Hand-over after the visit, for the design office.

The customer assembles small electrical goods and loads its presses and test stations by hand. It wants a small six-axis industrial robot arm to take over that work. We expect to sell 400 a year.

**Work.** The arm carries 7 kg, gripper included, with the load's centre up to 80 mm ahead of the tool face and 50 mm to one side. Reach is 721 mm from the base axis to the wrist centre. It returns to a taught point within ±0.03 mm. The first three axes turn at 220°/s or more and the last three at 360°/s or more. The base swings through at least 300°.

**Place.** It goes on a floor, wall or ceiling, and two people lift it there, so 45 kg at most. It reaches in between machine columns, with 150 mm free on each side of the arm's own centre plane. The halls are dusty and pipes sometimes drip. No cable, hose or motor may stand out along the arm, where it could snag.

**Fits.**
- Mounting plates: four M12 threads on a 195 mm square, and two 8 mm pins 156 mm apart, 101 mm ahead of the square's centre.
- Grippers: ISO 9409-1-31.5-4-M5, centred on a 20 mm spigot.
- Our present cabinet: 200 V servo drives, 24 V for brakes, and a cable with a size 10 B heavy-duty plug.
- At the forearm: eight 24 V signals and two 4 mm air lines.

**Faults and service.** If power fails, the arm holds its load. If control fails, the three large axes must stop before the arm wrecks itself. Backup cells are changed with the arm bolted down and no position lost.

**Cost.** 6,500 euros ex works, without the cabinet.

**Making.** We mill, turn, cut and fold sheet, weld, paint and assemble. Outside we can use foundries of every kind, forges, moulders, rubber and plastics firms, extruders, printing bureaus, platers, board makers and the drive catalogues.

---

**What the load asks of each axis**

The worst static case is the arm stretched level. I budget 10 kg for the upper arm with its contents, 6.5 for the elbow, 3 for the forearm and 1.5 for the wrist. About the shoulder that gives (10 × 0.17 + 6.5 × 0.37 + 3 × 0.57 + 1.5 × 0.71 + 7 × 0.87) × 9.81 = 127 N m. On a wall the base axis, J1, carries the same load with 30 mm more lever, about 136 N m. The elbow, J3, needs about 50. The wrist bend, J5, needs 7 × 9.81 × 0.182 = 12.5 plus its own weight, say 13, and the forearm roll, J4, can see the same. The tool roll, J6, needs 7 × 9.81 × 0.05 = 3.4.

Repeatability picks the gearing. A planetary gear with 3 arc minutes of play moves the tool face by 0.00087 × 817 = 0.7 mm at full stretch. I use strain wave reducers with built-in crossed roller bearings on all six axes.

| Axis | Motor | Reduction | Needed / rated / peak, N m | Speed |
|---|---|---|---|---|
| J1 | 750 W | belt 36:40, 80:1 | 136 / 145 / 300 | 300°/s |
| J2 | 750 W | 100:1 | 127 / 137 / 330 | 250°/s |
| J3 | 400 W | 80:1 | 50 / 63 / 135 | 320°/s |
| J4 | 200 W | belt 36:44, 50:1 | 13 / 24 / 56 | 450°/s |
| J5 | 100 W | belt 30:24, 100:1 | 13 / 16 / 37 | 400°/s |
| J6 | 100 W | 50:1 | 3.4 / 7 / 23 | 600°/s |

The reducers set the ratings, not the motors: J2's motor could give 2.39 × 100 = 239 N m. J1 and J4 are rated a little below their reducers' 153 and 25 N m. At top speed the motors turn at about 4,200 to 5,400 rpm. The 750 W ones are rated at 3,000 (750 W / 2.39 N m), so top speed is for short moves.

**Where the shoulder motor goes**

The columns leave 150 mm a side. With J2's motor outside its reducer, the reducer ends 104 mm from the centre plane and the 115 mm motor takes that to 219. Laying the motor in the turret and driving by belt fails on height: there is about 26 mm between hub and crown, and the motor's frame is 80 mm. The turret would grow by more than 50 mm. So the turret forks round the upper arm and the motor lies on the axis inside the arm's root. The covers end at 135 mm.

The fork also gives room for a second bearing, 120 × 136 × 8, opposite the reducer. It sits on a hollow sleeve with a 113 mm bore, through which the motor passes with its 104 mm corners. The elbow repeats this with a 90 × 106 × 8 bearing. J5 has a second bearing too, but its motor sits back in the forearm, because J6's motor fills the wrist.

**Getting the harness through**

A motor on J1's axis would close the straight way up. Cables outside the reducer's 147 mm flange would need an arc slot of 300° in the deck that carries it. I put the J1 motor beside the axis, drive a hollow reducer by belt, and run the harness up an acetal tube with a 30 mm bore. J4 is built the same way. At J2 and J3 the harness loops in through the hollow sleeves on the right, opposite the reducers.

J1 twists the harness by 170° over 255 mm, which is 670° a metre. J4 gives 190° over 216 mm, or 880. The thickest cables, 1.8 mm across, should bear about 1,000, and they lie loose and greased so that each twists alone. The air hoses would like no more than 500. Both joints exceed that, so it stays open: they need a hose rated for 880, or free runs of 340 mm at J1 and 380 at J4. Meanwhile I treat them as wearing parts. A burst hose could make a gripper drop its part, so the arm isn't released until a twist test has set when the hoses are changed. The manual gives that interval, and allows only air grippers that keep their grip without supply, by a spring or by a check valve on the cylinder. Folded steel brackets, and a post in the wrist, tie the harness on both sides of each moving loop.

**Castings, covers and small pieces**

Motors and reducers already weigh 19.6 kg, so the links are aluminium. Milling the upper arm from solid would start from a block of 194 × 154 × 488 mm, or 39 kg, most of it turned to chips. Pressure dies for six large hollow links are a heavy charge on 400 arms, and steel cores can't leave such rooms. Sand casting in A356-T6 round sand cores serves the cost aim. It asks for 2% draft, walls of 6 mm in the large links and mostly 5 mm in elbow and forearm, and machining only at seats, joints and threads. At the upper arm's waist, about 93 × 124 mm, J2's peak torque gives 330,000 × 46.5 / 3.35 million = 5 MPa, so casting sets the wall there, not strength.

The open sides of the castings let us reach the drives. Seven PC-ABS covers close them. Each is needed 400 times a year, which can carry a simple two-plate injection mould. Thermoformed sheet couldn't give the screw wells and bosses in one piece. Screws clamp through solid lands, so the covers' foam gaskets are always squeezed from 0.8 to 0.5 mm. O-rings close the grease rooms, and V-rings run at J1 and J4.

Brackets and most plates are laser cut, since they then need no dies. Sleeves, reducer caps and hollow pulleys are turned from 6061. The J1 and J4 motors stand on 8 mm aluminium plates, with aluminium blocks and pillars that lead heat into the castings.

The reducers are held by screw friction. J1's output is among the tightest: 12 M5 at 7 kN on a 72 mm circle hold 12 × 7,000 × 0.15 × 0.036 = 450 N m against a 300 peak.

**When control fails**

A lug on the turret meets a C45 post on the base just past ±170°. J2 and J3 each have an S355 block that runs in a groove of the next link. All three meet rubber first. Stretched and loaded at 300°/s, the arm carries roughly 120 J into J1's stop, far more than 5 mm of rubber takes, so the post is meant to bend before the lug breaks. Neither force is worked out yet; both must be before release. Bumpers, and a bent post, are renewed afterwards. The wrist axes have software limits only.

**Building and servicing it**

The J1 drive goes in through the rear opening with its belt already on the motor pulley. The reducer then drops in from above, its flangeless pulley entering the loop. The turret is bolted down through an opening in its crown. At shoulder and elbow the link goes into the fork first, then the reducer from the left and the motor from the right. Forearm, wrist and tool flange follow, then harness, rear plate and covers. Gauge holes across the joints, and a pin flute at J4, set the zeros.

Socket, air inlets, junction board and two backup cells all sit on the rear plate, which draws 70 mm off with the arm bolted down. Diodes on the board are to join the cells, so that one holds the turn counts while the other is changed; they aren't in the model yet. J1's motor plate is screwed from below, so I plan that job with the arm unbolted.

**Check against the brief**

- Load: met at rated torque on J3 to J6. J2 has only 7% in hand and J1 on a wall 6%, both by the mass budget, so these two are to be confirmed once the links are weighed.
- Reach: met, 30 + 340 + √(350² + 35²) = 721.7 mm.
- Repeatability: to be tested.
- Speeds: met in short moves, lowest 250 and 400°/s.
- Base swing: met, 340°.
- Mass: 40 kg estimated, to be weighed.
- Side room: met, 135 mm at the shoulder covers. Their corners need 166 mm from the base axis, so the columns can't stand right beside the base.
- Floor, wall or ceiling: floor and ceiling wait for J2's margin as above; the wall waits for J1's too.
- Mounting plate, gripper face and cabinet plug: met, with four 13.5 mm holes on a 195 mm square, two 8 mm pin holes 156 mm apart and 101 ahead, four M5 on a 31.5 mm circle, and a size 10 B socket. The tool centres only in the 20 mm recess; there is no outer pilot.
- Nothing outside along the arm: met; the only sockets are at the rear plate and the forearm outlet.
- Signals and air: air met by two 4 mm hoses, ending at M5 ports. Eight 24 V lines fill the 8-pin socket and leave none for 0 V. Whether the customer's eight include it is still to be asked; if not, a ninth pin and wire are needed. A plug in the forearm socket narrows J3's range when the forearm is rolled over.
- Dust and drips: to be tested.
- Holding at power loss: every motor has a spring brake; to be tested loaded.
- Stopping after a control fault: to be tested at speed, once post and lug are calculated.
- Cell change: the arm stays bolted down, but keeping the position isn't shown until the board's circuit is drawn with its diodes.
- Cost: not costed. Sand castings, laser-cut sheet, catalogue drives and no output encoders serve it.

Two more points to watch: hose life at J1 and J4, and the J6 encoder cables, which are bent once on 6 mm where 9 is usual. That bend is a miss. Before release, a path on 9 mm has to be worked out from the wrist post to the motor's socket, clear of the coil that crosses J5; the model doesn't have it yet.

design.py (build123d, millimetres) builds the pieces and their assembly, and ends with product, the parts list, where each made piece names the folder of its shop programs. Its other words: bodies: what moves as one, the first standing still; joins: how the copies of a body hold; joints: a tree, each at 0 in the pose drawn; couples: gears, screws, belts and cables; order: each copy with the way it comes from, and how far; show: about six seconds of the product at work; stands: false if it is held, hung or bolted down; mounted: what a wall, door or bench holds; carries: the load of its use; yearly: how many are made in a year; spec: the ratings, loads, sizes and flows of such a product; drives: what moves each axis; tools: tool points with their payload; harnesses: wires and cables with their ends, holds and runs, cut to length; tolerances: datums, sizes and fits that matter, by piece. Part 1 of 4:

FILE: design.py
"""Six-axis industrial arm, 7 kg at 721 mm. It looks along +x; its left is +y, where the reducers sit; the harness runs up its right."""
import math
from collections import namedtuple
from functools import cache

from build123d import *


# ---------------------------------------------------------------- axes and pose
J2_X, J2_Z = 30, 360
ARM_LENGTH, ELBOW_OFFSET, FOREARM_LENGTH, FLANGE_X = 340, 35, 350, 95
J2_POSE, J3_POSE, J5_POSE = -15, 10, 55
J1_RANGE, J2_RANGE, J3_RANGE, J4_RANGE, J5_RANGE, J6_RANGE = (-170, 170), (-100, 135), (-200, 70), (-190, 190), (-120, 120), (-360, 360)

# ---------------------------------------------------------------- sizes that all links share
DRAFT = 0.02  # slope of cast and moulded sides
WALL, LIGHT_WALL, COVER_WALL = 6, 5, 3
COVER_FILLET, CREASE = COVER_WALL / 2, 30  # inside the covers, where walls meet at more than this angle
GASKET, GASKET_SHEET, PLATE_GASKET, PLATE_GASKET_SHEET = 0.5, 0.8, 1, 1.5  # foam as squeezed and as cut
LAND, SHIM = {3: 5.5, 4: 6.6}, (4.1, 8, PLATE_GASKET)  # a screw clamps through a cover's land or a plate's shim, which sets the squeeze
CORD, GROOVE_WIDTH, GROOVE_DEPTH = 1.5, 2, 1.2  # O-rings
LEAD_IN, SLIP, PRESS = 0.5, 0.03, 0.06  # chamfer of bores and spigots; what comes off or goes onto a spigot's diameter
PITCH = {3: 0.5, 4: 0.7, 5: 0.8, 6: 1, 10: 1.5}
CLEARANCE = {3: 3.4, 4: 4.5, 5: 5.5, 6: 6.6}
HEAD = {3: 5.5, 4: 7, 5: 8.5, 6: 10}
KEY_SIZE = {3: 2.5, 4: 3, 5: 4, 6: 5}
COUNTERSINK_D, SET_SCREW = 9, 5
ZERO_HOLE = 3, 3  # diameter and depth; a two-pin gauge enters the pair across a joint only at its zero
ZERO_FLUTE = 6, 10  # on J4 a pin lies in a flute across the seam instead

# An outline is a row of circles (x, z, radius), anticlockwise, joined by their tangents; a negative radius is a hollow.
# ---------------------------------------------------------------- base
DRUM_R, BASE_TOP, DECK_Z, FLOOR_TOP = 107.5, 186, 173, 12
FOOT, FOOT_T, FOOT_CORNER, FOOT_PAD_Z, FOOT_PAD_D, FOOT_PAD_PCD = 225, 10, 12, 8, 74, 319
FOOT_HOLES, FOOT_HOLE_D, DOWEL_D, DOWELS = 195, 13.5, 8, [(101, -78), (101, 78)]  # M12 anchors and H7 dowel holes
BOX_X, BOX_HALF, BOX_Z = -152, 75, (11, 178)
BOX_OPENING, BOTTOM_OPENING_D, DECK_RING_D = (120, 153), 174, 174
DRIVE_EXIT, KEEL_Z = (32, 6), 6  # the J1 drive slides back along a channel in the floor, lifts, and leaves by the rear opening
REAR_T, BOTTOM_T, BOTTOM_PLATE_D, BOTTOM_RECESS = 4, 3, 198, 4.5
POST_X, POST_SIDE, POST_TOP, POST_FOOT, POST_FOOT_T = -119.5, 16, 200, 48, 10
POST_T, POST_BUMPER, POST_SUNK, POST_CORNER = 10, 5, 6, 4  # the foot sits in a pocket; behind its bumpers the post bends before the lug breaks
SOCKET_Y, SOCKET_Z, SOCKET_BODY, SOCKET_FLANGE, SOCKET_HOLES, SOCKET_CUTOUT = 10, 63, (73, 38, 28), (94, 52, 4), (83, 32), (66, 35)  # heavy-duty size 10 B
INLETS = [(-52, 60), (-52, 90)]
INLET_HEIGHT, OUTLET_HEIGHT = 11, 9
UNION_THREAD, USER_THREAD, UNION_BACK, USER_BACK, SOCKET_BACK, MODULE_PITCH = 10, 16, 14, 10, 8, 21

# ---------------------------------------------------------------- turret
TURRET_Z, HUB_TOP, HUB_D, HUB_ROOM_D, HUB_SEAT_D = 187.5, 219, 160, 150, 82
CROWN = [(110, 231), (74, 253), (-80, 253), (-110, 238)]
CROWN_OPENING_D = 86  # for the driver
TURRET_GAP, TURRET_WEB, TURRET_PAD, TURRET_SEAT = 65, 73, 77, 90  # half widths
TURRET_BLEND, ARM_BLEND = 5, 10  # between a fork's floor and its cheeks
CHEEK_ROOT = 76, [(J2_X, J2_Z, 81), (-56, 239, 23.5), (30, 226, 25), (122, 280, -40)]
CHEEK_FOOT = 100, [(J2_X, J2_Z, 80.4), (-37, 262, 36), (16, 243, 33), (120, 277, -41)]
CHEEK_FLAT = 135, [(J2_X, J2_Z, 66), (-14, 298, 37), (-3, 316, 55), (90, 272, -40)]
TURRET_RIM, TURRET_WINDOW = 9.5, (6, 237.5, 36, 19)  # cable window: x, z, width, height
LUG, LUG_HALF = [(100, 191.5), (124.5, 191.5), (124.5, 207), (100, 218)], 8
LUG_GUSSET_Z = 207  # a gusset behind the lug ties it to the hub, and feeds it in the mould
LIFT_PAD, LIFT_PAD_Z, LIFT_PAD_Y, LIFT_HOLES = (48, 20, 7), 213.5, 110, 30
SHOULDER_SKIRT = 56  # half length of the cover on the drum, where it ends in a land
SHOULDER_SCREWS = [(-35.5, 398.5), (67, 426.5), (96.5, 323), (62, 274), (-66, 275), (-31.5, 208), (31.5, 208)]
DRUM_SCREWS, DRUM_SCREW_Y = [(-83, 209), (83, 209)], 61  # they only plug threads for the user's brackets

# ---------------------------------------------------------------- upper arm, from J2
ARM_OUTLINE = [(0, 0, 77), (78, 118, -60), (58, 183, -40), (-5, 272, 68), (0, ARM_LENGTH, 71)]
ARM_BEVEL = [7.5, 11.5, 12, 12, 12]  # inset of each circle at the top of the bevel
ARM_SIDE = [(62, 110), (66, 133), (81, 151), (103, 167), (120, 184), (130, 201)]  # half width and height, where the waist widens to the fork
ARM_BEVEL_FOOT = (48, 100)  # half widths at the waist and at the fork
ARM_GAP, ARM_WEB, ARM_PAD, ARM_SEAT = 73, 79, 83, 97
FORK_TOP = 200
FORK_FLOOR = [(-90, 192), (-58, FORK_TOP), (-12, FORK_TOP), (4, 197), (24, 183), (90, 183)]
FOREARM_SWEEP, SWEEP_SPARE = [(77, 109), (85, 117), (85, 222)], 1.5  # radius and x of what the rolling forearm needs, and degrees beyond the end of J3
HEEL_SWEEP, NOSE_SWEEP = [(82, 119), (85, 122), (85, 150)], [(80, 255), (71, 345)]  # the same for its rear edge behind the fork, and its nose at the arm's root
ARM_SCREWS = [(-2, 405), (64.5, 342), (50, 247), (-65, 341), (-66.5, 247), (-62, 174), (4, 174)]
ARM_BOSS_D, ARM_STAND_PAD = 10, (24, 8)  # slim enough to freeze with the walls
ARM_WELL_MOUTHS = [90, 0, -25, 180, 180]  # the wells of the first five open through the cover's bevel, toward these angles
WAIST_SCREWS, WAIST_SCREW_Y = [(-62, 126), (4, 126)], 59  # they only plug threads for the user's brackets

# ---------------------------------------------------------------- elbow and forearm, from the point of J4 above J3
SEAM_X, SEAM = 120, 1
ELBOW_FOOT = 47, [(0, -ELBOW_OFFSET, 72), (74, -94, -20), (150, -34, 25), (150, 33, 25), (45, 20.5, 60), (-62, 43.5, 37), (81, 38, 179.5)]
ELBOW_FLAT = 70, [(0, -ELBOW_OFFSET, 62), (80, -83, -29), (150, -34, 4), (150, 33, 4), (45, 20.5, 39), (-62, 43.5, 16), (121, 38, 198.5)]
ELBOW_TAPER_X, BULKHEAD_X, NOSE_RECESS_D = 66, 94, 97
CAP_TOP, CAP_ANGLE = (58, 81), 34  # where the cap's joint face leaves the top, and its slope
CAP_SCREWS = [(-83, -64.5), (-83, 54.5), *[(u, s * v) for u, v in ((-17, 48), (-171, 44)) for s in (-1, 1)]]  # the first pair stands in open grooves
ELBOW_SHELF, SHELF_CUT = (-164, 0, -4), (62, 16)  # under the cap, for a tie bracket and the earth screw
FLUTE_Z = 66.5
FOREARM_OUTLINE = [(90, -40, 25), (188, 85, 150), (FOREARM_LENGTH, 0, 45), (188, -85, 150), (90, 40, 25)]
FOREARM_GAP, FOREARM_PAD, FOREARM_SEAT, FOREARM_FOOT, FOREARM_FLAT, FOREARM_BEVEL = 38.5, 44, 47, 53, 64, 15.5  # half widths, and the inset at the top of the bevel
FOREARM_WALL_X, FOREARM_SLOT_X, FOREARM_OPENING_D = 131, 262, 56
PANEL_FOOT = 63.5, [(131, -43, 5), (188, 102, 150), (319, -26, 6.2), (168, -146, 194.3), (137, 41, 7)]
PANEL_TOP = 71, [(144, -39.5, 4), (188, 106.5, 150), (310, -25, 4), (168, -146, 190), (150, 38.5, 5)]
PANEL_FADE_X = 225, 322  # between these the panel sinks to the cover's flat, so that its tip rolls past the upper arm's root
FOREARM_SCREWS = [(x, s * z) for x, z in ((126.5, 59), (231, 54.5), (313, 44)) for s in (-1, 1)]
OVAL_X, OVAL_Y, OVAL, OVAL_T, OVAL_SCREWS, OVAL_PORT_D = 310, 69, (9, 16), 2, 20, 9  # under each lid an inspection port for belt or cables
OUTLET_X, OUTLET_Z, OUTLET_PLATE, OUTLET_CORNER, OUTLET_HOLES, OUTLET_UNIONS, OUTLET_SLOT = 182, 64.5, (28, 76, 5), 3, (20, 68), 42, (18, 56)
OVAL_SEAL_D, OUTLET_SEAL = 11, (23, 61)

# ---------------------------------------------------------------- wrist, from J5
WRIST_HALF, WRIST_BARREL_R, WRIST_R, WRIST_TAIL, WRIST_NOSE, WRIST_BORE, WRIST_WALL_Y = 36.5, 37.5, 33, -50, 52, 58, 25
COLLAR_D, COLLAR_T, COLLAR_SPIGOT = 73, 7, 2
TOOL_D, TOOL_PCD, TOOL_RECESS_D, TOOL_RECESS, TOOL_PIN_D, TOOL_THREAD = 56, 31.5, 20, 5, 5, 7  # threads, recess and pin hole of ISO 9409-1-31.5-4-M5, without its outer pilot
TOOL_GROOVE_D, TOOL_GROOVE, TOOL_RIM = 48, 3, 6.5
TOOL_SEAL_D, WRIST_POCKET_D, WRIST_LEDGE_Y = 14, 61, 22.5

# ---------------------------------------------------------------- drives
Motor = namedtuple("Motor", "watts torque grams frame corner flange pilot pcd screw shaft shaft_length key body length cap")
MOTOR_750 = Motor(750, 2.39, 2700, 80, 104, 8, 70, 90, 6, 19, 30, 6, 90, 115, 56)
MOTOR_400 = Motor(400, 1.27, 1500, 60, 80, 7, 50, 70, 5, 14, 30, 5, 84, 108, 44)
MOTOR_200 = Motor(200, 0.64, 1100, 60, 80, 7, 50, 70, 5, 14, 30, 5, 68, 92, 44)
MOTOR_100 = Motor(100, 0.32, 550, 40, 54, 5, 30, 46, 4, 8, 20, 3, 70, 90, 36)
MOTOR_PILOT_H, MOTOR_SOCKET_H = 3, 4

# Cup units stand on their flange at z = 0 with the output up; hat units have their output face at z = 0 and their flange above it.
Cup = namedtuple("Cup", "size ratio torque grams od flange pcd count screw grip pilot body depth out_z out_d out_pcd out_count out_screw bore shaft in_z in_d in_pcd in_screw")
J1_GEAR = Cup(32, 80, 153, (3060, 900, 400), 147, 11, 132, 12, 5, 5.5, 115, 115, 32.5, 25, 97, 72, 12, 5, 36, 44, -39.5, 54, 45, 4)  # of the high-torque series
J4_GEAR = Cup(20, 50, 25, (938, 276, 120), 95, 8, 84, 12, 3, 4.5, 74, 74, 25.5, 19, 62, 46, 8, 4, 21, 26, -31.5, 34, 27.5, 3)
J6_GEAR = Cup(14, 50, 7, (290, 150, 40), 72, 6.5, 64, 8, 3, 6.5, 54, 56, 2, 24, 46, 38, 8, 3, 0, 10, 0, 0, 0, 0)  # of the high-torque series
Hat = namedtuple("Hat", "size ratio torque grams od flange pcd count screw pilot body seat length ring out_d out_pcd out_angles out_screw")
BESIDE_MOTOR = [side + a for side in (0, 90, 180, 270) for a in (-18, 0, 18)]
J2_GEAR = Hat(32, 100, 137, (1450, 750, 350), 142, 11, 132, 12, 5, 118, 110, 17, 44, 96, 110, 100, BESIDE_MOTOR, 5)
J3_GEAR = Hat(25, 80, 63, (720, 390, 190), 110, 9, 102, 12, 4, 92, 88, 15, 38, 76, 85, 77, BESIDE_MOTOR, 4)
J5_GEAR = Hat(17, 100, 16, (240, 150, 60), 80, 5, 74, 12, 3, 64, 64, 13, 19.5, 54, 54, 40, 8, 3)
INPUT_BEARING = 14, 4  # outside and width of the two ball bearings on the flat unit's input shaft
J1_V_RING, J4_V_RING = (7, 7.9, 10.5), (6, 6.8, 9)  # type A: section, width of the body, fitted width
SPIGOT, RUNNING_GAP, FLEX_WALL, CAP_T, INPUT_THREAD = 2, 0.1, 0.8, 3, 4.5
SEAL_DISC_T, SEAT_SEAL = 0.5, 5  # the O-ring under the disc is so much larger than the motor's pilot

Support = namedtuple("Support", "bore od width reach gear")  # the bearing opposite a reducer; reach: from the sleeve's flange to the bearing
ARM_HALF, ELBOW_HALF = ARM_SIDE[0][0], ELBOW_FLAT[0]
J2_SUPPORT = Support(120, 136, 8, TURRET_PAD - ARM_HALF, J2_GEAR)
J3_SUPPORT = Support(90, 106, 8, ARM_PAD - ELBOW_HALF, J3_GEAR)
J5_SUPPORT = Support(50, 65, 7, FOREARM_PAD - WRIST_HALF, J5_GEAR)
SLEEVE_FLANGE, SLEEVE_WALL, SLEEVE_STEP, SLEEVE_PLAY, BEARING_SHOULDER, BEARING_PRESS = 5, 3.5, 3, 0.08, 6, 0.03
J2_MOTOR_Y, J3_MOTOR_Y, J2_FACE_D, J3_FACE_D, FACE_DEPTH = 48, 58, 112, 86, 3

# A steel block on the left cheek, below the axis, runs in a rebate of the link and meets its ends with a bumper each way.
Stop = namedtuple("Stop", "travel bumper")  # degrees
J2_STOP, J3_STOP = Stop(J2_RANGE, 18), Stop(J3_RANGE, 9)
STOP_RADII, STOP_HALF_ANGLE, STOP_T, STOP_CORNER, STOP_OVERRUN = (62, 86), 18, 12, 4, 0.7
REBATE_RADII, REBATE_DEPTH, STOP_PAD_RADII, STOP_PAD_T = (61, 87), 10.5, (69, 89), 18
STOP_SCREWS, STOP_DOWELS = (160, (85.5, 94.5)), (154, (77, 103))  # circle and angles
STOP_DOWEL_D, STOP_DOWEL_HOLE, STOP_DOWEL_LENGTH = 8, 7.98, 28  # reamed through cheek and block together; each block then stays with its link

Belt = namedtuple("Belt", "pitch width teeth driven driver centres groove depth land back")
J1_BELT = Belt(5, 12, 68, 40, 36, 74.93, 3, 2.2, 0.57, 1.2)
J4_BELT = Belt(3, 9, 68, 44, 36, 41.83, 2, 1.3, 0.38, 0.8)
J5_BELT = Belt(3, 6, 106, 24, 30, 118.47, 2, 1.3, 0.38, 0.8)
J1_PULLEY_WEB, J4_PULLEY_WEB, J5_BELT_Y = 8, 6, 55.5
PILLAR_D, PILLAR, PILLAR_THREAD, MOTOR_PLATE_T, J5_PLATE_T, TENSION = 18, 39, 13, 8, 3, 3
SLOT, SLOT_WASHER = {4: 4.5, 5: 5.8}, (5.3, 10, 1)
MOTOR_BLOCK, MOTOR_BLOCK_AT, MOTOR_BLOCK_HOLES = (30, 20, 37), (-61, 50), (-6, 6)  # plates, blocks and pillars of aluminium lead the motors' heat into the castings
J1_FIXINGS = [(MOTOR_BLOCK_AT[0] + x, s * MOTOR_BLOCK_AT[1]) for s in (-1, 1) for x in MOTOR_BLOCK_HOLES]
J4_PILLARS = [(-42, 36), (42, 36)]
J1_PLATE = [(-117, -41), (-78, -58), (-46, -58), (-46, -39), (-34, -39), (-34, 39), (-46, 39), (-46, 58), (-78, 58), (-117, 41)]
J4_PLATE = [(-32, 12), (32, 12), (48.5, 26), (48.5, 45), (30, 71.5), (-30, 71.5), (-48.5, 45), (-48.5, 26)]
J5_PLATE, J5_PLATE_HOLES, J5_WINDOW = (46, 80), (28, 66), (56, 46)
Tube = namedtuple("Tube", "od bore head head_length length")
J1_TUBE, J4_TUBE = Tube(34, 30, 48, 4.5, 86), Tube(19.5, 16.5, 28, 4.5, 69)
TUBE_COLLAR, TUBE_SEAT, TUBE_SEAL = 6, 3.5, 3
TUBE_FLARE_DEPTH = 6  # the flare ends within head and collar, so that the tube keeps its whole wall below them
TUBE_COLLAR_T = TUBE_SEAT - GROOVE_DEPTH  # an O-ring on the reducer's output keeps the collar on its shoulder

# ---------------------------------------------------------------- electrics
SHEET, BEND_R = 1.5, 1.5
TIE_WIDTH, TIE_FOOT, TIE_FINGER, TIE_HOLES, TIE_NOTCH, TIE_FROM_TIP = 10, 43, 22, (28, 38), (4, 1.5), 6
STAND_HEIGHT, STAND_FOOT, STAND_FINGER, STAND_HOLES = 13, 24, 18, (10, 19)
Tee = namedtuple("Tee", "span screw stem finger angle")  # a bar on two screws, a stem, and a finger bent up from it for the tie
J2_TEE, J3_TEE = Tee(MOTOR_750.pcd / math.sqrt(2), MOTOR_750.screw, 9, 25, -90), Tee(MOTOR_400.pcd, MOTOR_400.screw, 23, 14, -10)  # J3's finger aims the loop at the axis
ELBOW_TEE, FOREARM_TEE = Tee(10, 3, 18, 22, -CAP_ANGLE), Tee(10, 3, 29, 40, 90)
TIE_SPACER, SHORT_TIE_SPACER, BOARD_SPACER, WRIST_POST = (7, 10, 113), (7, 10, 103), (3.2, 6, 5), (3.2, 6, 20)  # bore, outside, length
WRIST_PLATE_RADII, WRIST_PLATE_T, WRIST_STEM, WRIST_POST_R = (23.5, 30.2), 3, 7, 10
EARTH_ON_BASE, EARTH_ON_TURRET, EARTH_ON_ARM, EARTH_ON_SHELF, EARTH_ON_FOREARM, EARTH_BOSS_D = (0, 70), (40, 270), (25, 262), (0, -24), (275, -32), 12
TOOTHED_WASHER, TERMINAL, WASHER = (4.3, 8, 0.5), (4.3, 8, 0.75), (4.3, 9, 0.8)  # bore, outside, thickness
TERMINAL_NECK, TERMINAL_BARREL, TERMINAL_SLEEVE = 7, (3.3, 4.8), (4.3, 10)
HANGER_PILLARS, HANGER_KEY_HOLE = [(56, -57), (56, 57)], 7
HANGER_X, HANGER_Z, HANGER_WIDTH, HANGER_LIP_X, HANGER_SHELF_X, HANGER_FINGER_X, HANGER_PRONG_X = 70, 58, 128, 48, 36, 7, -16
BOARD, BOARD_HOLES, BOARD_HOLE_D, BOARD_Z = (48, 50, 1.6), (40, 42), 3.2, 136
CELL_D, CELL_LENGTH, CELL_Y, CELL_Z, CLIP_T, CLIP_REACH = 18, 50, 47.5, 125, 1, 17

UP, DOWN = (Align.CENTER, Align.CENTER, Align.MIN), (Align.CENTER, Align.CENTER, Align.MAX)
SIDES = (-1, 1)


# ================================================================ places
def facing(origin, z_dir, x_dir=None):
    return Plane(origin=origin, x_dir=x_dir or ((0, 1, 0) if z_dir[0] else (1, 0, 0)), z_dir=z_dir).location


def polar(radius, angle):
    return radius * math.cos(math.radians(angle)), radius * math.sin(math.radians(angle))


def ring(at, pcd, angles):
    """Places on a bolt circle; a count in place of the angles spaces them evenly, half a step off the x axis."""
    if isinstance(angles, int):
        angles = [(k + 0.5) * 360 / angles for k in range(angles)]
    return [at * Pos(*polar(pcd / 2, a)) for a in angles]


def corners(at, size):
    return [at * Pos(i * size[0] / 2, j * size[1] / 2) for i, j in ((-1, -1), (1, -1), (1, 1), (-1, 1))]


def on_sides(points, y, sides=SIDES):
    return [facing((x, s * y, z), (0, s, 0)) for s in sides for x, z in points]


def radial(at, radius, angle):
    return at * Rot(0, 0, angle) * facing((radius, 0, 0), (1, 0, 0))


def lift(z):
    return Pos(0, 0, z)


HERE, FLIP = Location(), Rot(180, 0, 0)
AT_ARM = Location((J2_X, 0, J2_Z), (0, J2_POSE, 0))
AT_FORE = AT_ARM * Location((0, 0, ARM_LENGTH), (0, J3_POSE, 0)) * lift(ELBOW_OFFSET)
AT_WRIST = AT_FORE * Location((FOREARM_LENGTH, 0, 0), (0, J5_POSE, 0))

# on the base and the turret
J1_AT = lift(BASE_TOP)
J1_OUT = J1_AT * lift(J1_GEAR.out_z)
J1_PULLEY_AT = J1_AT * lift(J1_GEAR.in_z - J1_PULLEY_WEB) * Rot(0, 0, 180)
J1_BELT_AT = J1_PULLEY_AT * lift((J1_BELT.width + 1) / 2)
J1_PLATE_AT = lift(DECK_Z - MOTOR_BLOCK[2] - MOTOR_PLATE_T)
MOTOR_BLOCKS_AT = [Pos(MOTOR_BLOCK_AT[0], s * MOTOR_BLOCK_AT[1], DECK_Z) for s in SIDES]
J1_MOTOR_AT = J1_PLATE_AT * Pos(-J1_BELT.centres, 0) * Rot(0, 0, 90)
BOX_MID = sum(BOX_Z) / 2
BOX_AT = facing((BOX_X, 0, BOX_MID), (-1, 0, 0), (0, -1, 0))
REAR_AT = BOX_AT * lift(PLATE_GASKET)
REAR_SIZE = (2 * BOX_HALF, BOX_Z[1] - BOX_Z[0])
REAR_HOLES = [Pos(i * (BOX_HALF - 8), j * (REAR_SIZE[1] / 2 - 8)) for i in SIDES for j in (-1, 0, 1)]
SOCKET_ON_REAR = Pos(-SOCKET_Y, SOCKET_Z - BOX_MID, REAR_T)
INLETS_ON_REAR = [Pos(-y, z - BOX_MID, REAR_T) for y, z in INLETS]
CLIPS_ON_REAR = [Pos(s * CELL_Y, CELL_Z - BOX_MID) * FLIP * Rot(0, 0, 90 + 90 * s) for s in SIDES]
BOARD_ON_REAR = Pos(0, BOARD_Z - BOX_MID) * Rot(0, 180, 0)
EARTH_ON_REAR = Pos(40, -60) * Rot(0, 180, 0)
BOTTOM_AT = lift(BOTTOM_RECESS) * FLIP
POST_AT = Pos(POST_X, 0, BOX_Z[1])
BOARD_AT = REAR_AT * BOARD_ON_REAR * lift(BOARD_SPACER[2])
BASE_EARTH = Pos(*EARTH_ON_BASE, DECK_Z) * FLIP * Rot(0, 0, -10)
TURRET_EARTH = on_sides([EARTH_ON_TURRET], TURRET_PAD)[0] * Rot(0, 0, 235)
J2_SLEEVE_AT, J2_SEAT = on_sides([(J2_X, J2_Z)], TURRET_PAD)
J2_CAP_AT = J2_SEAT * lift(J2_GEAR.length - J2_GEAR.seat)
J2_STOP_AT = J2_SEAT * lift(TURRET_GAP - TURRET_PAD)
# on the upper arm
J2_OUT = facing((0, ARM_HALF - SPIGOT, 0), (0, 1, 0))
J2_MOTOR_AT = facing((0, J2_MOTOR_Y, 0), (0, 1, 0), (0, 0, 1))
J2_BEARING_AT = facing((0, -ARM_HALF, 0), (0, -1, 0))
J3_SLEEVE_AT, J3_SEAT = on_sides([(0, ARM_LENGTH)], ARM_PAD)
J3_CAP_AT = J3_SEAT * lift(J3_GEAR.length - J3_GEAR.seat)
J3_STOP_AT = J3_SEAT * lift(ARM_GAP - ARM_PAD)
ARM_EARTH = on_sides([EARTH_ON_ARM], ARM_PAD + 4)[0] * Rot(0, 0, 200)
# on the elbow and the forearm
J3_OUT = facing((0, ELBOW_HALF - SPIGOT, -ELBOW_OFFSET), (0, 1, 0))
J3_MOTOR_AT = facing((0, J3_MOTOR_Y, -ELBOW_OFFSET), (0, 1, 0), (-1, 0, 0))
J3_BEARING_AT = facing((0, -ELBOW_HALF, -ELBOW_OFFSET), (0, -1, 0))
CAP_AT = Location((CAP_TOP[0], 0, CAP_TOP[1]), (0, -CAP_ANGLE, 0))
SHELF_AT = CAP_AT * Pos(*ELBOW_SHELF)
SHELF_CUT_AT = SHELF_AT * Pos(1, 0)
ELBOW_EARTH = SHELF_AT * Pos(*EARTH_ON_SHELF) * Rot(0, 0, -55)
FLUTE_AT = facing((SEAM_X + SEAM / 2, 0, FLUTE_Z), (1, 0, 0))
J4_OUT = facing((SEAM_X + SEAM + SPIGOT, 0, 0), (1, 0, 0))
J4_AT = J4_OUT * lift(-J4_GEAR.out_z)
J4_PULLEY_AT = J4_AT * lift(J4_GEAR.in_z - J4_PULLEY_WEB) * Rot(0, 0, 90)
J4_BELT_AT = J4_PULLEY_AT * lift((J4_BELT.width + 1) / 2)
BULKHEAD_AT = facing((BULKHEAD_X, 0, 0), (1, 0, 0))
J4_PLATE_AT = BULKHEAD_AT * lift(-PILLAR - MOTOR_PLATE_T)
J4_MOTOR_AT = J4_PLATE_AT * Pos(0, J4_BELT.centres) * Rot(0, 0, 180)
J5_SLEEVE_AT, J5_SEAT = on_sides([(FOREARM_LENGTH, 0)], FOREARM_PAD)
FOREARM_EARTH = on_sides([EARTH_ON_FOREARM], FOREARM_SEAT)[0] * Rot(0, 0, 180)
J5_MOTOR_X = FOREARM_LENGTH - J5_BELT.centres
J5_MOTOR_AT = facing((J5_MOTOR_X, FOREARM_SEAT, 0), (0, 1, 0), (-1, 0, 0))
J5_BELT_AT = facing((FOREARM_LENGTH, J5_BELT_Y, 0), (0, 1, 0), (-1, 0, 0))
J5_CLOCK, J5_SLEEVE_CLOCK = Rot(0, 0, -15), Rot(0, 0, -30)  # the first hole of each flange takes the cover's nose screw
OUTLET_AT = Pos(OUTLET_X, 0, OUTLET_Z)
OUTLET_TOP = OUTLET_AT * lift(OUTLET_PLATE[2])
OUTLET_UNIONS_AT = [OUTLET_TOP * Pos(0, s * OUTLET_UNIONS / 2) for s in SIDES]
OVALS_AT = on_sides([(OVAL_X, 0)], OVAL_Y)
OVAL_HOLES = [Pos(0, s * OVAL_SCREWS / 2) for s in SIDES]
# on the wrist
J5_OUT = facing((0, FOREARM_PAD - J5_GEAR.seat, 0), (0, 1, 0))
J5_BEARING_AT = facing((0, -WRIST_HALF, 0), (0, -1, 0))
NOSE_AT = facing((WRIST_NOSE, 0, 0), (1, 0, 0), (0, -1, 0))
J6_MOTOR_AT = NOSE_AT * lift(-COLLAR_SPIGOT)
J6_AT = NOSE_AT * lift(COLLAR_T)
J6_OUT = J6_AT * lift(J6_GEAR.out_z)
TOOL_T = FLANGE_X - WRIST_NOSE - COLLAR_T - J6_GEAR.out_z
ZERO_HOLES = {
    "Base": [radial(lift(BASE_TOP - 5), DRUM_R, 135)],
    "Turret": [radial(lift(BASE_TOP + 5), DRUM_R, 135), radial(J2_STOP_AT * lift(5), CHEEK_ROOT[1][0][2], 0)],
    "Upper arm": [radial(J2_OUT * lift(-3), REBATE_RADII[0], 0), radial(J3_STOP_AT * lift(5), ARM_OUTLINE[-1][2], 180)],
    "Elbow housing": [radial(J3_OUT * lift(-3), REBATE_RADII[0], 180)],
    "Forearm": [radial(J5_SEAT * lift(-2), FOREARM_OUTLINE[2][2], 270)],
    "Wrist housing": [radial(J5_OUT * lift(-2), WRIST_BARREL_R, 270)],
    "Wrist collar": [radial(lift(COLLAR_T / 2), COLLAR_D / 2, 180)],
    "Tool flange": [radial(lift(TOOL_T - TOOL_RIM / 2), TOOL_D / 2, 180)],
}


def motor_tie(m, spacer):
    """The plane of a tie bracket that stands on two spacers behind the motor."""
    return FLIP * lift(m.flange + spacer[2])


def motor_sockets(m):
    """Mouths of the power and the encoder socket."""
    spots = [(0, -42), (0, -58)] if m.frame == 40 else [(s * (3 - m.frame / 4), 9 - m.body) for s in SIDES]
    return [facing((m.frame / 2 + MOTOR_SOCKET_H, y, z), (1, 0, 0)) for y, z in spots]


def cap_pcd(g):
    return round(flex_r(g) + g.body / 2)


def flex_r(g):
    return g.size * 1.27  # a unit's size is its pitch circle in tenths of an inch


def bumper_places(at, stop):
    return [at * Rot(0, 0, 90 + s * (STOP_HALF_ANGLE + stop.bumper / 2)) for s in SIDES]


def tee_holes(at, tee):
    return [at * Pos(0, s * tee.span / 2) for s in SIDES]


def along(at, steps):
    return [at * Pos(x, 0) for x in steps]


J2_DOWELS_AT, J3_DOWELS_AT = (ring(at * lift(STOP_PAD_T), *STOP_DOWELS) for at in (J2_STOP_AT, J3_STOP_AT))
TURRET_TIE = facing((0, -TURRET_PAD, TURRET_WINDOW[1]), (0, -1, 0)) * Rot(0, 0, 170)
J2_TIE, J3_TIE = J2_MOTOR_AT * motor_tie(MOTOR_750, TIE_SPACER) * Pos(J2_TEE.span / 2, 0), J3_MOTOR_AT * motor_tie(MOTOR_400, SHORT_TIE_SPACER) * Rot(0, 0, -45)
TURNED_BACK = lift(SHEET) * FLIP  # a bracket whose finger points past its seat
FOREARM_TIE = facing((FOREARM_WALL_X, 35, 0), (1, 0, 0), (0, -1, 0))  # its threads come out within the lip of the J4 seal
WRIST_TIE = facing((0, -WRIST_LEDGE_Y, 0), (0, -1, 0))
WRIST_POST_AT = WRIST_TIE * Pos(0, WRIST_POST_R, WRIST_PLATE_T)
ARM_STAND = facing((-22, -ARM_PAD, 226), (0, -1, 0), (0, 0, 1))
FOREARM_STAND = facing((260, -FOREARM_SEAT, -14), (0, -1, 0))

# ================================================================ screws
# places: on the tapped face, in the frame of the link named; grip: from there up to the head
# Screws in metal go in with thread locker, which also seals the through threads; the earth screws go in dry on toothed washers.
Bolts = namedtuple("Bolts", "body frame d length grip places standard", defaults=["ISO4762"])
EARTH_STACK = TOOTHED_WASHER[2] + TERMINAL[2] + WASHER[2]
BOLTS = {
    "deck": Bolts("base", HERE, 5, 16, 7.5, [Pos(x, y, DECK_Z) for x, y in J1_FIXINGS + HANGER_PILLARS]),
    "J1 motor": Bolts("base", HERE, 6, 16, MOTOR_750.flange, ring(J1_MOTOR_AT * FLIP, MOTOR_750.pcd, 4)),
    "J1 plate": Bolts("base", HERE, 5, 20, MOTOR_PLATE_T + SLOT_WASHER[2], [J1_PLATE_AT * Pos(x, y, MOTOR_PLATE_T) * FLIP for x, y in J1_FIXINGS]),
    "hanger": Bolts("base", HERE, 5, 10, SHEET, [Pos(x, y, DECK_Z - PILLAR) * FLIP for x, y in HANGER_PILLARS]),
    "board": Bolts("base", REAR_AT, 3, 10, BOARD_SPACER[2] + BOARD[2], corners(BOARD_ON_REAR, BOARD_HOLES)),
    "J1 pulley": Bolts("J1 input", HERE, 4, 12, J1_PULLEY_WEB, ring(J1_PULLEY_AT * lift(J1_PULLEY_WEB) * FLIP, J1_GEAR.in_pcd, 6)),
    "J1 flange": Bolts("base", HERE, 5, 16, J1_GEAR.grip, ring(J1_AT, J1_GEAR.pcd, J1_GEAR.count)),
    "J1 output": Bolts("turret", HERE, 5, 14, HUB_TOP - BASE_TOP - J1_GEAR.out_z, ring(J1_OUT, J1_GEAR.out_pcd, J1_GEAR.out_count)),
    "post": Bolts("base", HERE, 6, 20, 10, [POST_AT * Pos(0, s * 16.5, -POST_SUNK) for s in SIDES]),
    "rear": Bolts("base", HERE, 4, 10, PLATE_GASKET + REAR_T, [BOX_AT * p for p in REAR_HOLES], "ISO10642"),
    "bottom": Bolts("base", HERE, 4, 10, PLATE_GASKET + BOTTOM_T, ring(BOTTOM_AT, BOTTOM_PLATE_D - 12, 6), "ISO10642"),
    "socket": Bolts("base", REAR_AT, 4, 8, SOCKET_FLANGE[2], corners(SOCKET_ON_REAR, SOCKET_HOLES)),
    "clips": Bolts("base", REAR_AT, 4, 6, 2 * CLIP_T, [p * Pos(CLIP_REACH, 0) for p in CLIPS_ON_REAR]),
    "plate earth": Bolts("base", REAR_AT, 4, 6, EARTH_STACK, [EARTH_ON_REAR]),
    "base earth": Bolts("base", HERE, 4, 8, EARTH_STACK, [BASE_EARTH]),
    "turret earth": Bolts("turret", HERE, 4, 8, EARTH_STACK, [TURRET_EARTH]),
    "arm earth": Bolts("arm", AT_ARM, 4, 8, EARTH_STACK, [ARM_EARTH]),
    "elbow earth": Bolts("elbow", AT_FORE, 4, 8, EARTH_STACK, [ELBOW_EARTH]),
    "forearm earth": Bolts("forearm", AT_FORE, 4, 8, EARTH_STACK, [FOREARM_EARTH]),
    "drum": Bolts("turret", HERE, 4, 8, 0, on_sides(DRUM_SCREWS, DRUM_SCREW_Y)),
    "J2 flange": Bolts("turret", HERE, 5, 20, J2_GEAR.flange, ring(J2_SEAT, J2_GEAR.pcd, J2_GEAR.count)),
    "J2 output": Bolts("arm", AT_ARM, 5, 20, ARM_HALF - SPIGOT - J2_MOTOR_Y, ring(J2_OUT * FLIP, J2_GEAR.out_pcd, J2_GEAR.out_angles)),
    "J2 motor": Bolts("arm", AT_ARM, 6, 16, MOTOR_750.flange, ring(J2_MOTOR_AT * FLIP, MOTOR_750.pcd, (135, 225))),
    "J2 shaft": Bolts("J2 rotor", AT_ARM, 5, 12, 3, [J2_MOTOR_AT * lift(MOTOR_750.shaft_length)]),
    "J2 cap": Bolts("turret", HERE, 3, 8, CAP_T, ring(J2_CAP_AT, cap_pcd(J2_GEAR), 4)),
    "J2 sleeve": Bolts("turret", HERE, 5, 16, SLEEVE_FLANGE, ring(J2_SLEEVE_AT, J2_GEAR.pcd, 6)),
    "turret tie": Bolts("turret", HERE, 3, 6, SHEET, along(TURRET_TIE, TIE_HOLES)),
    "J2 tie": Bolts("arm", AT_ARM, 6, 130, MOTOR_750.flange + TIE_SPACER[2] + SHEET, ring(J2_MOTOR_AT * FLIP, MOTOR_750.pcd, (45, 315))),
    "J2 stop": Bolts("turret", HERE, 6, 25, 16, ring(J2_STOP_AT, *STOP_SCREWS)),
    "shoulder covers": Bolts("turret", HERE, 4, 12, 5, on_sides(SHOULDER_SCREWS, TURRET_SEAT)),
    "waist": Bolts("arm", AT_ARM, 4, 8, 0, on_sides(WAIST_SCREWS, WAIST_SCREW_Y)),
    "J3 flange": Bolts("arm", AT_ARM, 4, 16, J3_GEAR.flange, ring(J3_SEAT, J3_GEAR.pcd, J3_GEAR.count)),
    "J3 output": Bolts("elbow", AT_FORE, 4, 16, ELBOW_HALF - SPIGOT - J3_MOTOR_Y, ring(J3_OUT * FLIP, J3_GEAR.out_pcd, J3_GEAR.out_angles)),
    "J3 motor": Bolts("elbow", AT_FORE, 5, 14, MOTOR_400.flange, ring(J3_MOTOR_AT * FLIP, MOTOR_400.pcd, (135, 315))),
    "J3 shaft": Bolts("J3 rotor", AT_FORE, 5, 12, 3, [J3_MOTOR_AT * lift(MOTOR_400.shaft_length)]),
    "J3 cap": Bolts("arm", AT_ARM, 3, 8, CAP_T, ring(J3_CAP_AT, cap_pcd(J3_GEAR), 4)),
    "J3 sleeve": Bolts("arm", AT_ARM, 4, 12, SLEEVE_FLANGE, ring(J3_SLEEVE_AT, J3_GEAR.pcd, 6)),
    "arm stand": Bolts("arm", AT_ARM, 3, 6, SHEET, along(ARM_STAND, STAND_HOLES)),
    "J3 tie": Bolts("elbow", AT_FORE, 5, 120, MOTOR_400.flange + SHORT_TIE_SPACER[2] + SHEET, ring(J3_MOTOR_AT * FLIP, MOTOR_400.pcd, (45, 225))),
    "J3 stop": Bolts("arm", AT_ARM, 6, 25, 16, ring(J3_STOP_AT, *STOP_SCREWS)),
    "elbow tie": Bolts("elbow", AT_FORE, 3, 6, SHEET, tee_holes(SHELF_AT, ELBOW_TEE)),
    "arm covers": Bolts("arm", AT_ARM, 4, 12, 5, on_sides(ARM_SCREWS, ARM_SEAT)),
    "bulkhead": Bolts("elbow", AT_FORE, 5, 30, 20.5, [BULKHEAD_AT * Pos(*p) for p in J4_PILLARS]),
    "J4 motor": Bolts("elbow", AT_FORE, 5, 14, MOTOR_200.flange, ring(J4_MOTOR_AT * FLIP, MOTOR_200.pcd, 4)),
    "J4 plate": Bolts("elbow", AT_FORE, 5, 20, MOTOR_PLATE_T + SLOT_WASHER[2], [BULKHEAD_AT * Pos(*p, -PILLAR) * FLIP for p in J4_PILLARS]),
    "J4 pulley": Bolts("J4 input", AT_FORE, 3, 10, J4_PULLEY_WEB, ring(J4_PULLEY_AT * lift(J4_PULLEY_WEB) * FLIP, J4_GEAR.in_pcd, 6)),
    "J4 flange": Bolts("elbow", AT_FORE, 3, 12, J4_GEAR.grip, ring(J4_AT, J4_GEAR.pcd, J4_GEAR.count)),
    "J4 output": Bolts("forearm", AT_FORE, 4, 12, FOREARM_WALL_X - SEAM_X - SEAM - SPIGOT, ring(J4_OUT, J4_GEAR.out_pcd, J4_GEAR.out_count)),
    "elbow cap": Bolts("elbow", AT_FORE, 3, 10, 4, [CAP_AT * Pos(*p) for p in CAP_SCREWS]),
    "forearm tie": Bolts("forearm", AT_FORE, 3, 6, SHEET, tee_holes(FOREARM_TIE, FOREARM_TEE)),
    "forearm stand": Bolts("forearm", AT_FORE, 3, 6, SHEET, along(FOREARM_STAND, STAND_HOLES)),
    "J5 flange": Bolts("forearm", AT_FORE, 3, 10, J5_GEAR.flange, ring(J5_SEAT * J5_CLOCK, J5_GEAR.pcd, J5_GEAR.count)[1:]),
    "J5 output": Bolts("wrist", AT_WRIST, 3, 10, FOREARM_PAD - J5_GEAR.seat - WRIST_WALL_Y, ring(J5_OUT * FLIP, J5_GEAR.out_pcd, J5_GEAR.out_angles)),
    "J5 sleeve": Bolts("forearm", AT_FORE, 3, 10, SLEEVE_FLANGE, ring(J5_SLEEVE_AT * J5_SLEEVE_CLOCK, J5_GEAR.pcd, 6)[1:]),
    "J5 motor": Bolts("forearm", AT_FORE, 4, 8, MOTOR_100.flange, ring(J5_MOTOR_AT * FLIP, MOTOR_100.pcd, 4)),
    "J5 plate": Bolts("forearm", AT_FORE, 4, 10, J5_PLATE_T, corners(J5_MOTOR_AT, J5_PLATE_HOLES)),
    "outlet": Bolts("forearm", AT_FORE, 3, 10, OUTLET_PLATE[2], corners(OUTLET_AT, OUTLET_HOLES)),
    "forearm covers": Bolts("forearm", AT_FORE, 3, 10, 4, on_sides(FOREARM_SCREWS, FOREARM_SEAT)),
    "forearm noses": Bolts("forearm", AT_FORE, 3, 16, 10.5, on_sides([(FOREARM_LENGTH + J5_GEAR.pcd / 2, 0)], FOREARM_PAD)),
    "wrist tie": Bolts("wrist", AT_WRIST, 3, 8, WRIST_PLATE_T, ring(WRIST_TIE, 54, (79, 101))),
    "wrist post": Bolts("wrist", AT_WRIST, 3, 25, WRIST_POST[2], [WRIST_POST_AT]),
    "J6 motor": Bolts("wrist", AT_WRIST, 4, 10, MOTOR_100.flange, ring(J6_MOTOR_AT * FLIP, MOTOR_100.pcd, 4)),
    "J6 shaft": Bolts("J6 rotor", AT_WRIST, 3, 8, 3, [J6_MOTOR_AT * lift(MOTOR_100.shaft_length)]),
    "J6 flange": Bolts("wrist", AT_WRIST, 3, 18, COLLAR_T + J6_GEAR.grip, ring(NOSE_AT, J6_GEAR.pcd, J6_GEAR.count)),
    "J6 output": Bolts("flange", AT_WRIST, 3, 12, 7, ring(J6_OUT, J6_GEAR.out_pcd, J6_GEAR.out_count)),
}


def thread_depth(bolts):
    return math.ceil(bolts.length - bolts.grip + 2 * PITCH[bolts.d])


def under_heads(bolts):
    return [p * lift(bolts.grip) for p in bolts.places]


# ================================================================ features
def bore(places, d, depth, above=0):
    """Cuts a flat-bottomed hole down from each place in the piece being built."""
    with Locations(*[p * lift(above) for p in places]):
        Cylinder(d / 2, depth + above, align=DOWN, mode=Mode.SUBTRACT)


def seat(at, d, depth, above=0):
    """A fitted bore with its lead-in."""
    bore([at], d, depth, above)
    with Locations(at * lift(-LEAD_IN)):
        Cone(d / 2, d / 2 + 2 * LEAD_IN, 2 * LEAD_IN, align=UP, mode=Mode.SUBTRACT)


def tap(places, d, depth):
    """Blind threads, drilled three pitches deeper."""
    bore(places, d, depth)
    bore(places, d - PITCH[d], depth + 3 * PITCH[d])


def threads_for(name, through=0):
    bolts = BOLTS[name]
    if through:
        bore(bolts.places, bolts.d, through)
    else:
        tap(bolts.places, bolts.d, thread_depth(bolts))


def holes_for(name, counterbore=0):
    bolts = BOLTS[name]
    bore(under_heads(bolts), CLEARANCE[bolts.d], bolts.grip)
    if counterbore:
        bore(under_heads(bolts), math.ceil(HEAD[bolts.d] + 0.5), 0, counterbore)


def block(x, y, z, mode=Mode.ADD):
    with Locations((x[0], y[0], z[0])):
        Box(x[1] - x[0], y[1] - y[0], z[1] - z[0], align=Align.MIN, mode=mode)


def keep(x=(-600, 600), y=(-600, 600), z=(-600, 600)):
    block(x, y, z, Mode.INTERSECT)


def turn(profile, at=HERE, mode=Mode.ADD):
    """Revolves (radius, z) corners about the z of a place."""
    section = Face(Wire.make_polygon([(r, 0, z) for r, z in profile]))
    revolve(at * section, Axis(at), mode=mode)


def outline(circles, y, inset=0):
    """The closed outline round a row of circles, at y."""
    insets = inset if isinstance(inset, list) else [inset] * len(circles)
    circles = [(x, z, r - i) for (x, z, r), i in zip(circles, insets)]
    pairs = list(zip(circles, circles[1:] + circles[:1]))
    normals = [math.atan2(b[1] - a[1], b[0] - a[0]) - math.acos((a[2] - b[2]) / math.dist(a[:2], b[:2])) for a, b in pairs]

    def on(circle, angle):
        return circle[0] + circle[2] * math.cos(angle), y, circle[1] + circle[2] * math.sin(angle)

    edges = []
    for k, (a, b) in enumerate(pairs):
        start, end = normals[k - 1], normals[k]
        swept = (end - start) % math.copysign(math.tau, a[2])
        edges += [Edge.make_three_point_arc(on(a, start), on(a, start + swept / 2), on(a, end)), Edge.make_line(on(a, end), on(b, end))]
    return Wire(edges)


def across(sections):
    """A ruled loft through (circles, y, inset) on the left and their mirror images on the right."""
    mirrored = [(c, -y, i) for c, y, i in reversed(sections) if y]
    return Solid.make_loft([outline(*s) for s in mirrored + sections], ruled=True)


def slab(points, half, draft=DRAFT):
    """A prism across y on anticlockwise (x, z) corners, which swells to the parting at y = 0."""
    ends = [Vector(x, 0, z) for x, z in points]
    normals = [Vector(b.Z - a.Z, 0, a.X - b.X).normalized() for a, b in zip(ends, ends[1:] + ends[:1])]
    middle = [p + (normals[k - 1] + n) * (draft * half / (1 + normals[k - 1].dot(n))) for k, (p, n) in enumerate(zip(ends, normals))]
    shift = Vector(0, half, 0)
    rows = [[p - shift for p in ends], *([middle] if draft else []), [p + shift for p in ends]]
    return Solid.make_loft([Wire.make_polygon(row) for row in rows], ruled=True)


def oblong(x, z):
    return [(x[0], z[0]), (x[1], z[0]), (x[1], z[1]), (x[0], z[1])]


def right(bolts):
    return [p for p in bolts.places if p.position.Y < 0]


def screw_lands(bolts, places):
    with Locations(*places):
        Cylinder(LAND[bolts.d] / 2, 2 * GASKET, align=UP)


def screw_wells(bolts, places):
    """The drafted well of each screw in a moulded cover, and its hole."""
    radius, height = HEAD[bolts.d] / 2 + 0.3, 60
    with Locations(*[p * lift(bolts.grip) for p in places]):
        Cone(radius, radius + DRAFT * height, height, align=UP, mode=Mode.SUBTRACT)
    bore(places, CLEARANCE[bolts.d], 1, bolts.grip + 1)


def screw_bosses(bolts, places, start=-1):
    """Leaves a drafted boss round each screw in a cover's room."""
    radius, height = HEAD[bolts.d] / 2 + 2.6, 60
    with Locations(*[p * lift(start) for p in places]):
        Cone(radius, radius + DRAFT * height, height, align=UP, mode=Mode.SUBTRACT)


def open_wells(bolts, places, angles):
    """Wells beside a steep wall run out through it as grooves."""
    width = HEAD[bolts.d] + 0.6
    for at, angle in zip(places, angles):
        with BuildSketch(Plane(at).offset(bolts.grip)) as groove:
            SlotCenterPoint(polar(width / 2, angle), (0, 0), width)
        extrude(groove.sketch, 60, taper=-math.degrees(DRAFT), mode=Mode.SUBTRACT)
    bore(places, CLEARANCE[bolts.d], 1, bolts.grip + 1)


def creases(room, rim):
    """The edges of a cover's room that are inside corners of the cover; rim: a place on its open face."""
    borders = [(face, face.edges()) for face in room.faces()]

    def sharp(edge):
        normals = [face.normal_at(edge @ 0.5) for face, border in borders if edge in border]
        return normals[0].get_angle(normals[-1]) > CREASE and not room.is_inside(edge @ 0.5 + (normals[0] - normals[-1]) * 0.1)

    return [edge for edge in room.edges() if not Plane(rim).contains(edge @ 0.5, 0.01) and sharp(edge)]


def sector(radii, start, end, corner=0):
    """Part of a ring, between two angles."""
    with BuildSketch(mode=Mode.PRIVATE) as section:
        with BuildLine():
            inner, outer = CenterArc((0, 0), radii[0], start, end - start), CenterArc((0, 0), radii[1], start, end - start)
            Line(inner @ 0, outer @ 0)
            Line(inner @ 1, outer @ 1)
        make_face()
        if corner:
            fillet(vertices(), corner)
    return section.sketch


def rebate_outline(stop):
    """The way of the stop block and its bumpers in the link's side; at zero the block stands at 90 degrees."""
    reach = STOP_HALF_ANGLE + stop.bumper + STOP_OVERRUN
    return sector(REBATE_RADII, 90 - stop.travel[1] - reach, 90 - stop.travel[0] + reach, STOP_CORNER)


def stop_rebate(out, stop):
    extrude(out * lift(SPIGOT) * rebate_outline(stop), REBATE_DEPTH, both=True, mode=Mode.SUBTRACT)


def stop_pad(at):
    """Leaves a thick pad behind the stop block in a cheek's room."""
    extrude(at * sector(STOP_PAD_RADII, 89 - STOP_HALF_ANGLE, 91 + STOP_HALF_ANGLE, STOP_CORNER), STOP_PAD_T, (0, 1, 0), mode=Mode.SUBTRACT)


def fork_gap(floor, top, half, blend):
    """The space between two cheeks, above a floor of (x, z) corners."""
    gap = slab([*floor, (floor[-1][0], top), (floor[0][0], top)], half, 0)
    return gap.fillet(blend, [e for e in gap.edges() if e.bounding_box().size.X > 1 and e.center().Z < top - 1])

def o_ring_groove(at, d):
    turn(oblong((d / 2, d / 2 + GROOVE_WIDTH), (-GROOVE_DEPTH, 0)), at, Mode.SUBTRACT)


def drive_wall(out, motor_at, gear, motor, face_d):
    """The reducer's seat outside and the motor's inside, each with an O-ring within the screws."""
    seat(out * lift(SPIGOT), gear.out_d, SPIGOT + SEAL_DISC_T)
    o_ring_groove(out * lift(-SEAL_DISC_T), motor.pilot + SEAT_SEAL)
    bore([out], motor.pilot, 15)
    bore([motor_at], face_d, FACE_DEPTH)
    bore([motor_at], motor.pilot + 2 * GROOVE_WIDTH, 0, GROOVE_DEPTH)


def tube_seat(at, tube):
    """The stepped bore for a cable tube; at: on the reducer's output face, looking at it."""
    bore([at], tube.head + TUBE_COLLAR + 1, TUBE_SEAT)
    bore([at], tube.head, TUBE_SEAT + tube.head_length + 1)


def bearing_seat(at, support, depth):
    seat(at, support.od - BEARING_PRESS, support.width, 1)
    bore([at], support.od - BEARING_SHOULDER, depth)


# ================================================================ castings; stock is what the foundry leaves on machined faces
@cache
def base_outside(stock=0):
    with BuildPart() as body:
        with BuildSketch(Plane.XY.offset(-stock)):
            Rectangle(FOOT + 6, FOOT)
            chamfer(vertices(), FOOT_CORNER + 3)
        extrude(amount=2 * FOOT_T)
        add(slab(oblong((-FOOT / 2, FOOT / 2), (-2.5, FOOT_T)), FOOT / 2 + 1), mode=Mode.INTERSECT)
        Cylinder(DRUM_R, BASE_TOP + stock, align=UP)
        add(slab([(BOX_X - 5, BOX_Z[0]), (-111, BOX_Z[0]), (-111, 5), (-60, 5), (-60, BOX_Z[1]), (BOX_X - 5, BOX_Z[1])], BOX_HALF))
        keel = MOTOR_750.cap / 2 + TENSION + WALL
        add(slab(oblong((-J1_BELT.centres - DRIVE_EXIT[0] - keel, -60), (KEEL_Z, FLOOR_TOP)), keel))
        keep(x=(BOX_X - stock, FOOT))
    return body.part


@cache
def base_room(stock=0):
    inner = BOX_HALF - WALL
    with BuildPart() as room:
        turn([(0, FLOOR_TOP), (DRUM_R - WALL - 3, FLOOR_TOP), (DRUM_R - WALL, FLOOR_TOP + 3), (DRUM_R - WALL, DECK_Z), (DRUM_R - WALL - 4, DECK_Z + 4),
              (DECK_RING_D / 2 + 2, DECK_Z + 4), (DECK_RING_D / 2, DECK_Z), (DECK_RING_D / 2 - 1, DECK_Z - stock), (0, DECK_Z - stock)])
        with BuildSketch(Plane(BOX_AT).offset(-12)):
            RectangleRounded(2 * inner, REAR_SIZE[1] - 2 * WALL, 6)
        extrude(amount=-80)
        with BuildSketch(Plane(BOX_AT)):
            RectangleRounded(*BOX_OPENING, 8)
        extrude(amount=13, both=True)
        with BuildSketch(Plane.XY.offset(FLOOR_TOP)):
            with Locations((-J1_BELT.centres - DRIVE_EXIT[0] / 2, 0)):
                SlotCenterToCenter(DRIVE_EXIT[0], MOTOR_750.cap + 2 * TENSION)
        extrude(amount=10)
        bore([lift(DECK_Z)], DECK_RING_D - 4, stock, 5)
        for y, thickness in (((-30, 30), 11), ((-24, -11), 17), ((11, 24), 17)):  # pad under the stop post; the motor's shaft passes between its ribs
            block((BOX_X + 12, POST_X + 13), y, (BOX_Z[1] - thickness, BASE_TOP), Mode.SUBTRACT)
    return room.part


def post_outline(play=0):
    with BuildSketch(mode=Mode.PRIVATE) as foot:
        RectangleRounded(POST_SIDE + play, POST_FOOT + play, POST_CORNER)
    return foot.sketch


def make_base():
    with BuildPart() as base:
        add(base_outside())
        add(base_room(), mode=Mode.SUBTRACT)
        seat(J1_AT, J1_GEAR.pilot, 20)
        bore([FLIP], BOTTOM_OPENING_D, FLOOR_TOP + 1)
        bore([FLIP], BOTTOM_PLATE_D + 1, BOTTOM_RECESS)
        bore(ring(lift(FOOT_PAD_Z), FOOT_PAD_PCD, 4), FOOT_PAD_D, 0, 4)  # lowered corners for the anchors
        bore(corners(lift(FOOT_PAD_Z), (FOOT_HOLES, FOOT_HOLES)), FOOT_HOLE_D, FOOT_PAD_Z)
        bore([Pos(*p) * FLIP for p in DOWELS], DOWEL_D, FOOT_T + 3)
        with Locations(POST_AT):
            Box(POST_SIDE + 4, 2 * BOX_HALF + 2, 3, align=UP, mode=Mode.SUBTRACT)
        extrude(POST_AT * post_outline(RUNNING_GAP), -POST_SUNK, mode=Mode.SUBTRACT)
        for name in ("J1 flange", "base earth", "post"):
            threads_for(name, through=BASE_TOP - DECK_Z)
        threads_for("bottom", through=FLOOR_TOP - BOTTOM_RECESS)
        threads_for("rear")
        holes_for("deck", counterbore=8)
        bore(ZERO_HOLES["Base"], *ZERO_HOLE, 1)
    return base.part


@cache
def shoulder_skin(wall=0, skirt=0):
    """Drum and cheeks with their covers, as one; skirt: the drum is cut off so far before and behind J1."""
    with BuildPart() as skin:
        with Locations((0, 0, TURRET_Z - 10)):
            Cylinder(DRUM_R - wall, 90, align=UP)
        bottom = TURRET_Z + 0.3 + wall
        add(slab([(-110, bottom), (110, bottom), *[(x, z - 2 - wall) for x, z in CROWN]], 110), mode=Mode.INTERSECT)
        if skirt:
            add(slab(oblong((-skirt, skirt), (BASE_TOP - 10, J2_Z)), 110), mode=Mode.INTERSECT)
        (root_y, root), (foot_y, foot), (flat_y, flat) = CHEEK_ROOT, CHEEK_FOOT, CHEEK_FLAT
        add(across([(root, 0, wall - DRAFT * root_y), (root, root_y, wall), (foot, foot_y - wall / 3, wall), (flat, flat_y - wall, wall / 2)]))
    return skin.part


@cache
def turret_outside(stock=0):
    """Without the gap of the fork."""
    with BuildPart() as body:
        add(shoulder_skin())
        keep(y=(-TURRET_SEAT - stock, TURRET_SEAT + stock))
        add(slab(LUG, LUG_HALF))
        add(slab([(60, 245), (79, 245), (72.5, 254), (70.5, 261), (72, 270), (60, 270)], TURRET_GAP + 7))  # blend of cheek and crown
        for at in on_sides([(0, LIFT_PAD_Z)], TURRET_SEAT - 1):
            with BuildSketch(Plane(at)):
                RectangleRounded(LIFT_PAD[0] + 2 * stock, LIFT_PAD[1] + 2 * stock, LIFT_PAD[2] + stock)
            extrude(amount=LIFT_PAD_Y - TURRET_SEAT + 1 + stock, taper=1.5 if stock else 0)
    return body.part


def turret_gap():
    crown = [(x, z - 0.8) for x, z in reversed(CROWN)]
    return fork_gap([*crown, (130, crown[-1][1])], 460, TURRET_GAP, TURRET_BLEND)


@cache
def turret_room(stock=0):
    x, z, width, height = TURRET_WINDOW
    with BuildPart() as tray:
        extrude(Face(outline(CHEEK_FOOT[1], -TURRET_WEB, TURRET_RIM)), 40, (0, -1, 0))
        keep(z=(z - height / 2, 600))
        bore([J2_SLEEVE_AT], J2_GEAR.od + 0.5, 10, stock)
        block((-70, x - width / 2), (-TURRET_PAD, 0), (z - height, z + 14), Mode.SUBTRACT)  # pad of the tie bracket
        bore(right(BOLTS["shoulder covers"])[3:5], 14, 20, 30)
    with BuildPart() as under_crown:
        add(slab([(-110, 180), (110, 180), *[(u, v - WALL - 1.5) for u, v in CROWN]], TURRET_GAP, 0))
        for s in SIDES:  # on under the cheeks, beside the lifting pads
            block(sorted((s * 38, s * 78)), (WALL - TURRET_SEAT, TURRET_SEAT - WALL), (TURRET_Z, z - height / 2 - WALL))
    with BuildPart() as room:
        floor, inner = TURRET_Z + WALL, DRUM_R - WALL
        turn([(0, HUB_TOP + stock), (HUB_SEAT_D / 2, HUB_TOP + stock), (HUB_SEAT_D / 2, HUB_TOP - 2), (HUB_D / 2 - 4, HUB_TOP - 2), (HUB_D / 2, HUB_TOP - 6),
              (HUB_D / 2, floor), (inner, floor), (inner, 260), (0, 260)])
        add(under_crown.part, mode=Mode.INTERSECT)
        bore(BOLTS["drum"].places, 16, 16, 10)
        block((HUB_D / 2 - 2, DRUM_R), (-LUG_HALF, LUG_HALF), (TURRET_Z, LUG_GUSSET_Z), Mode.SUBTRACT)
        with BuildSketch(Plane.XZ):
            with Locations((x, z)):
                RectangleRounded(width, height, 6)
        extrude(amount=TURRET_PAD + 5, both=True)
        add(tray.part)
        add(tray.part.mirror(Plane.XZ))
        bore([TURRET_EARTH], EARTH_BOSS_D, TURRET_PAD - TURRET_WEB, stock)
        stop_pad(J2_STOP_AT)
    return room.part
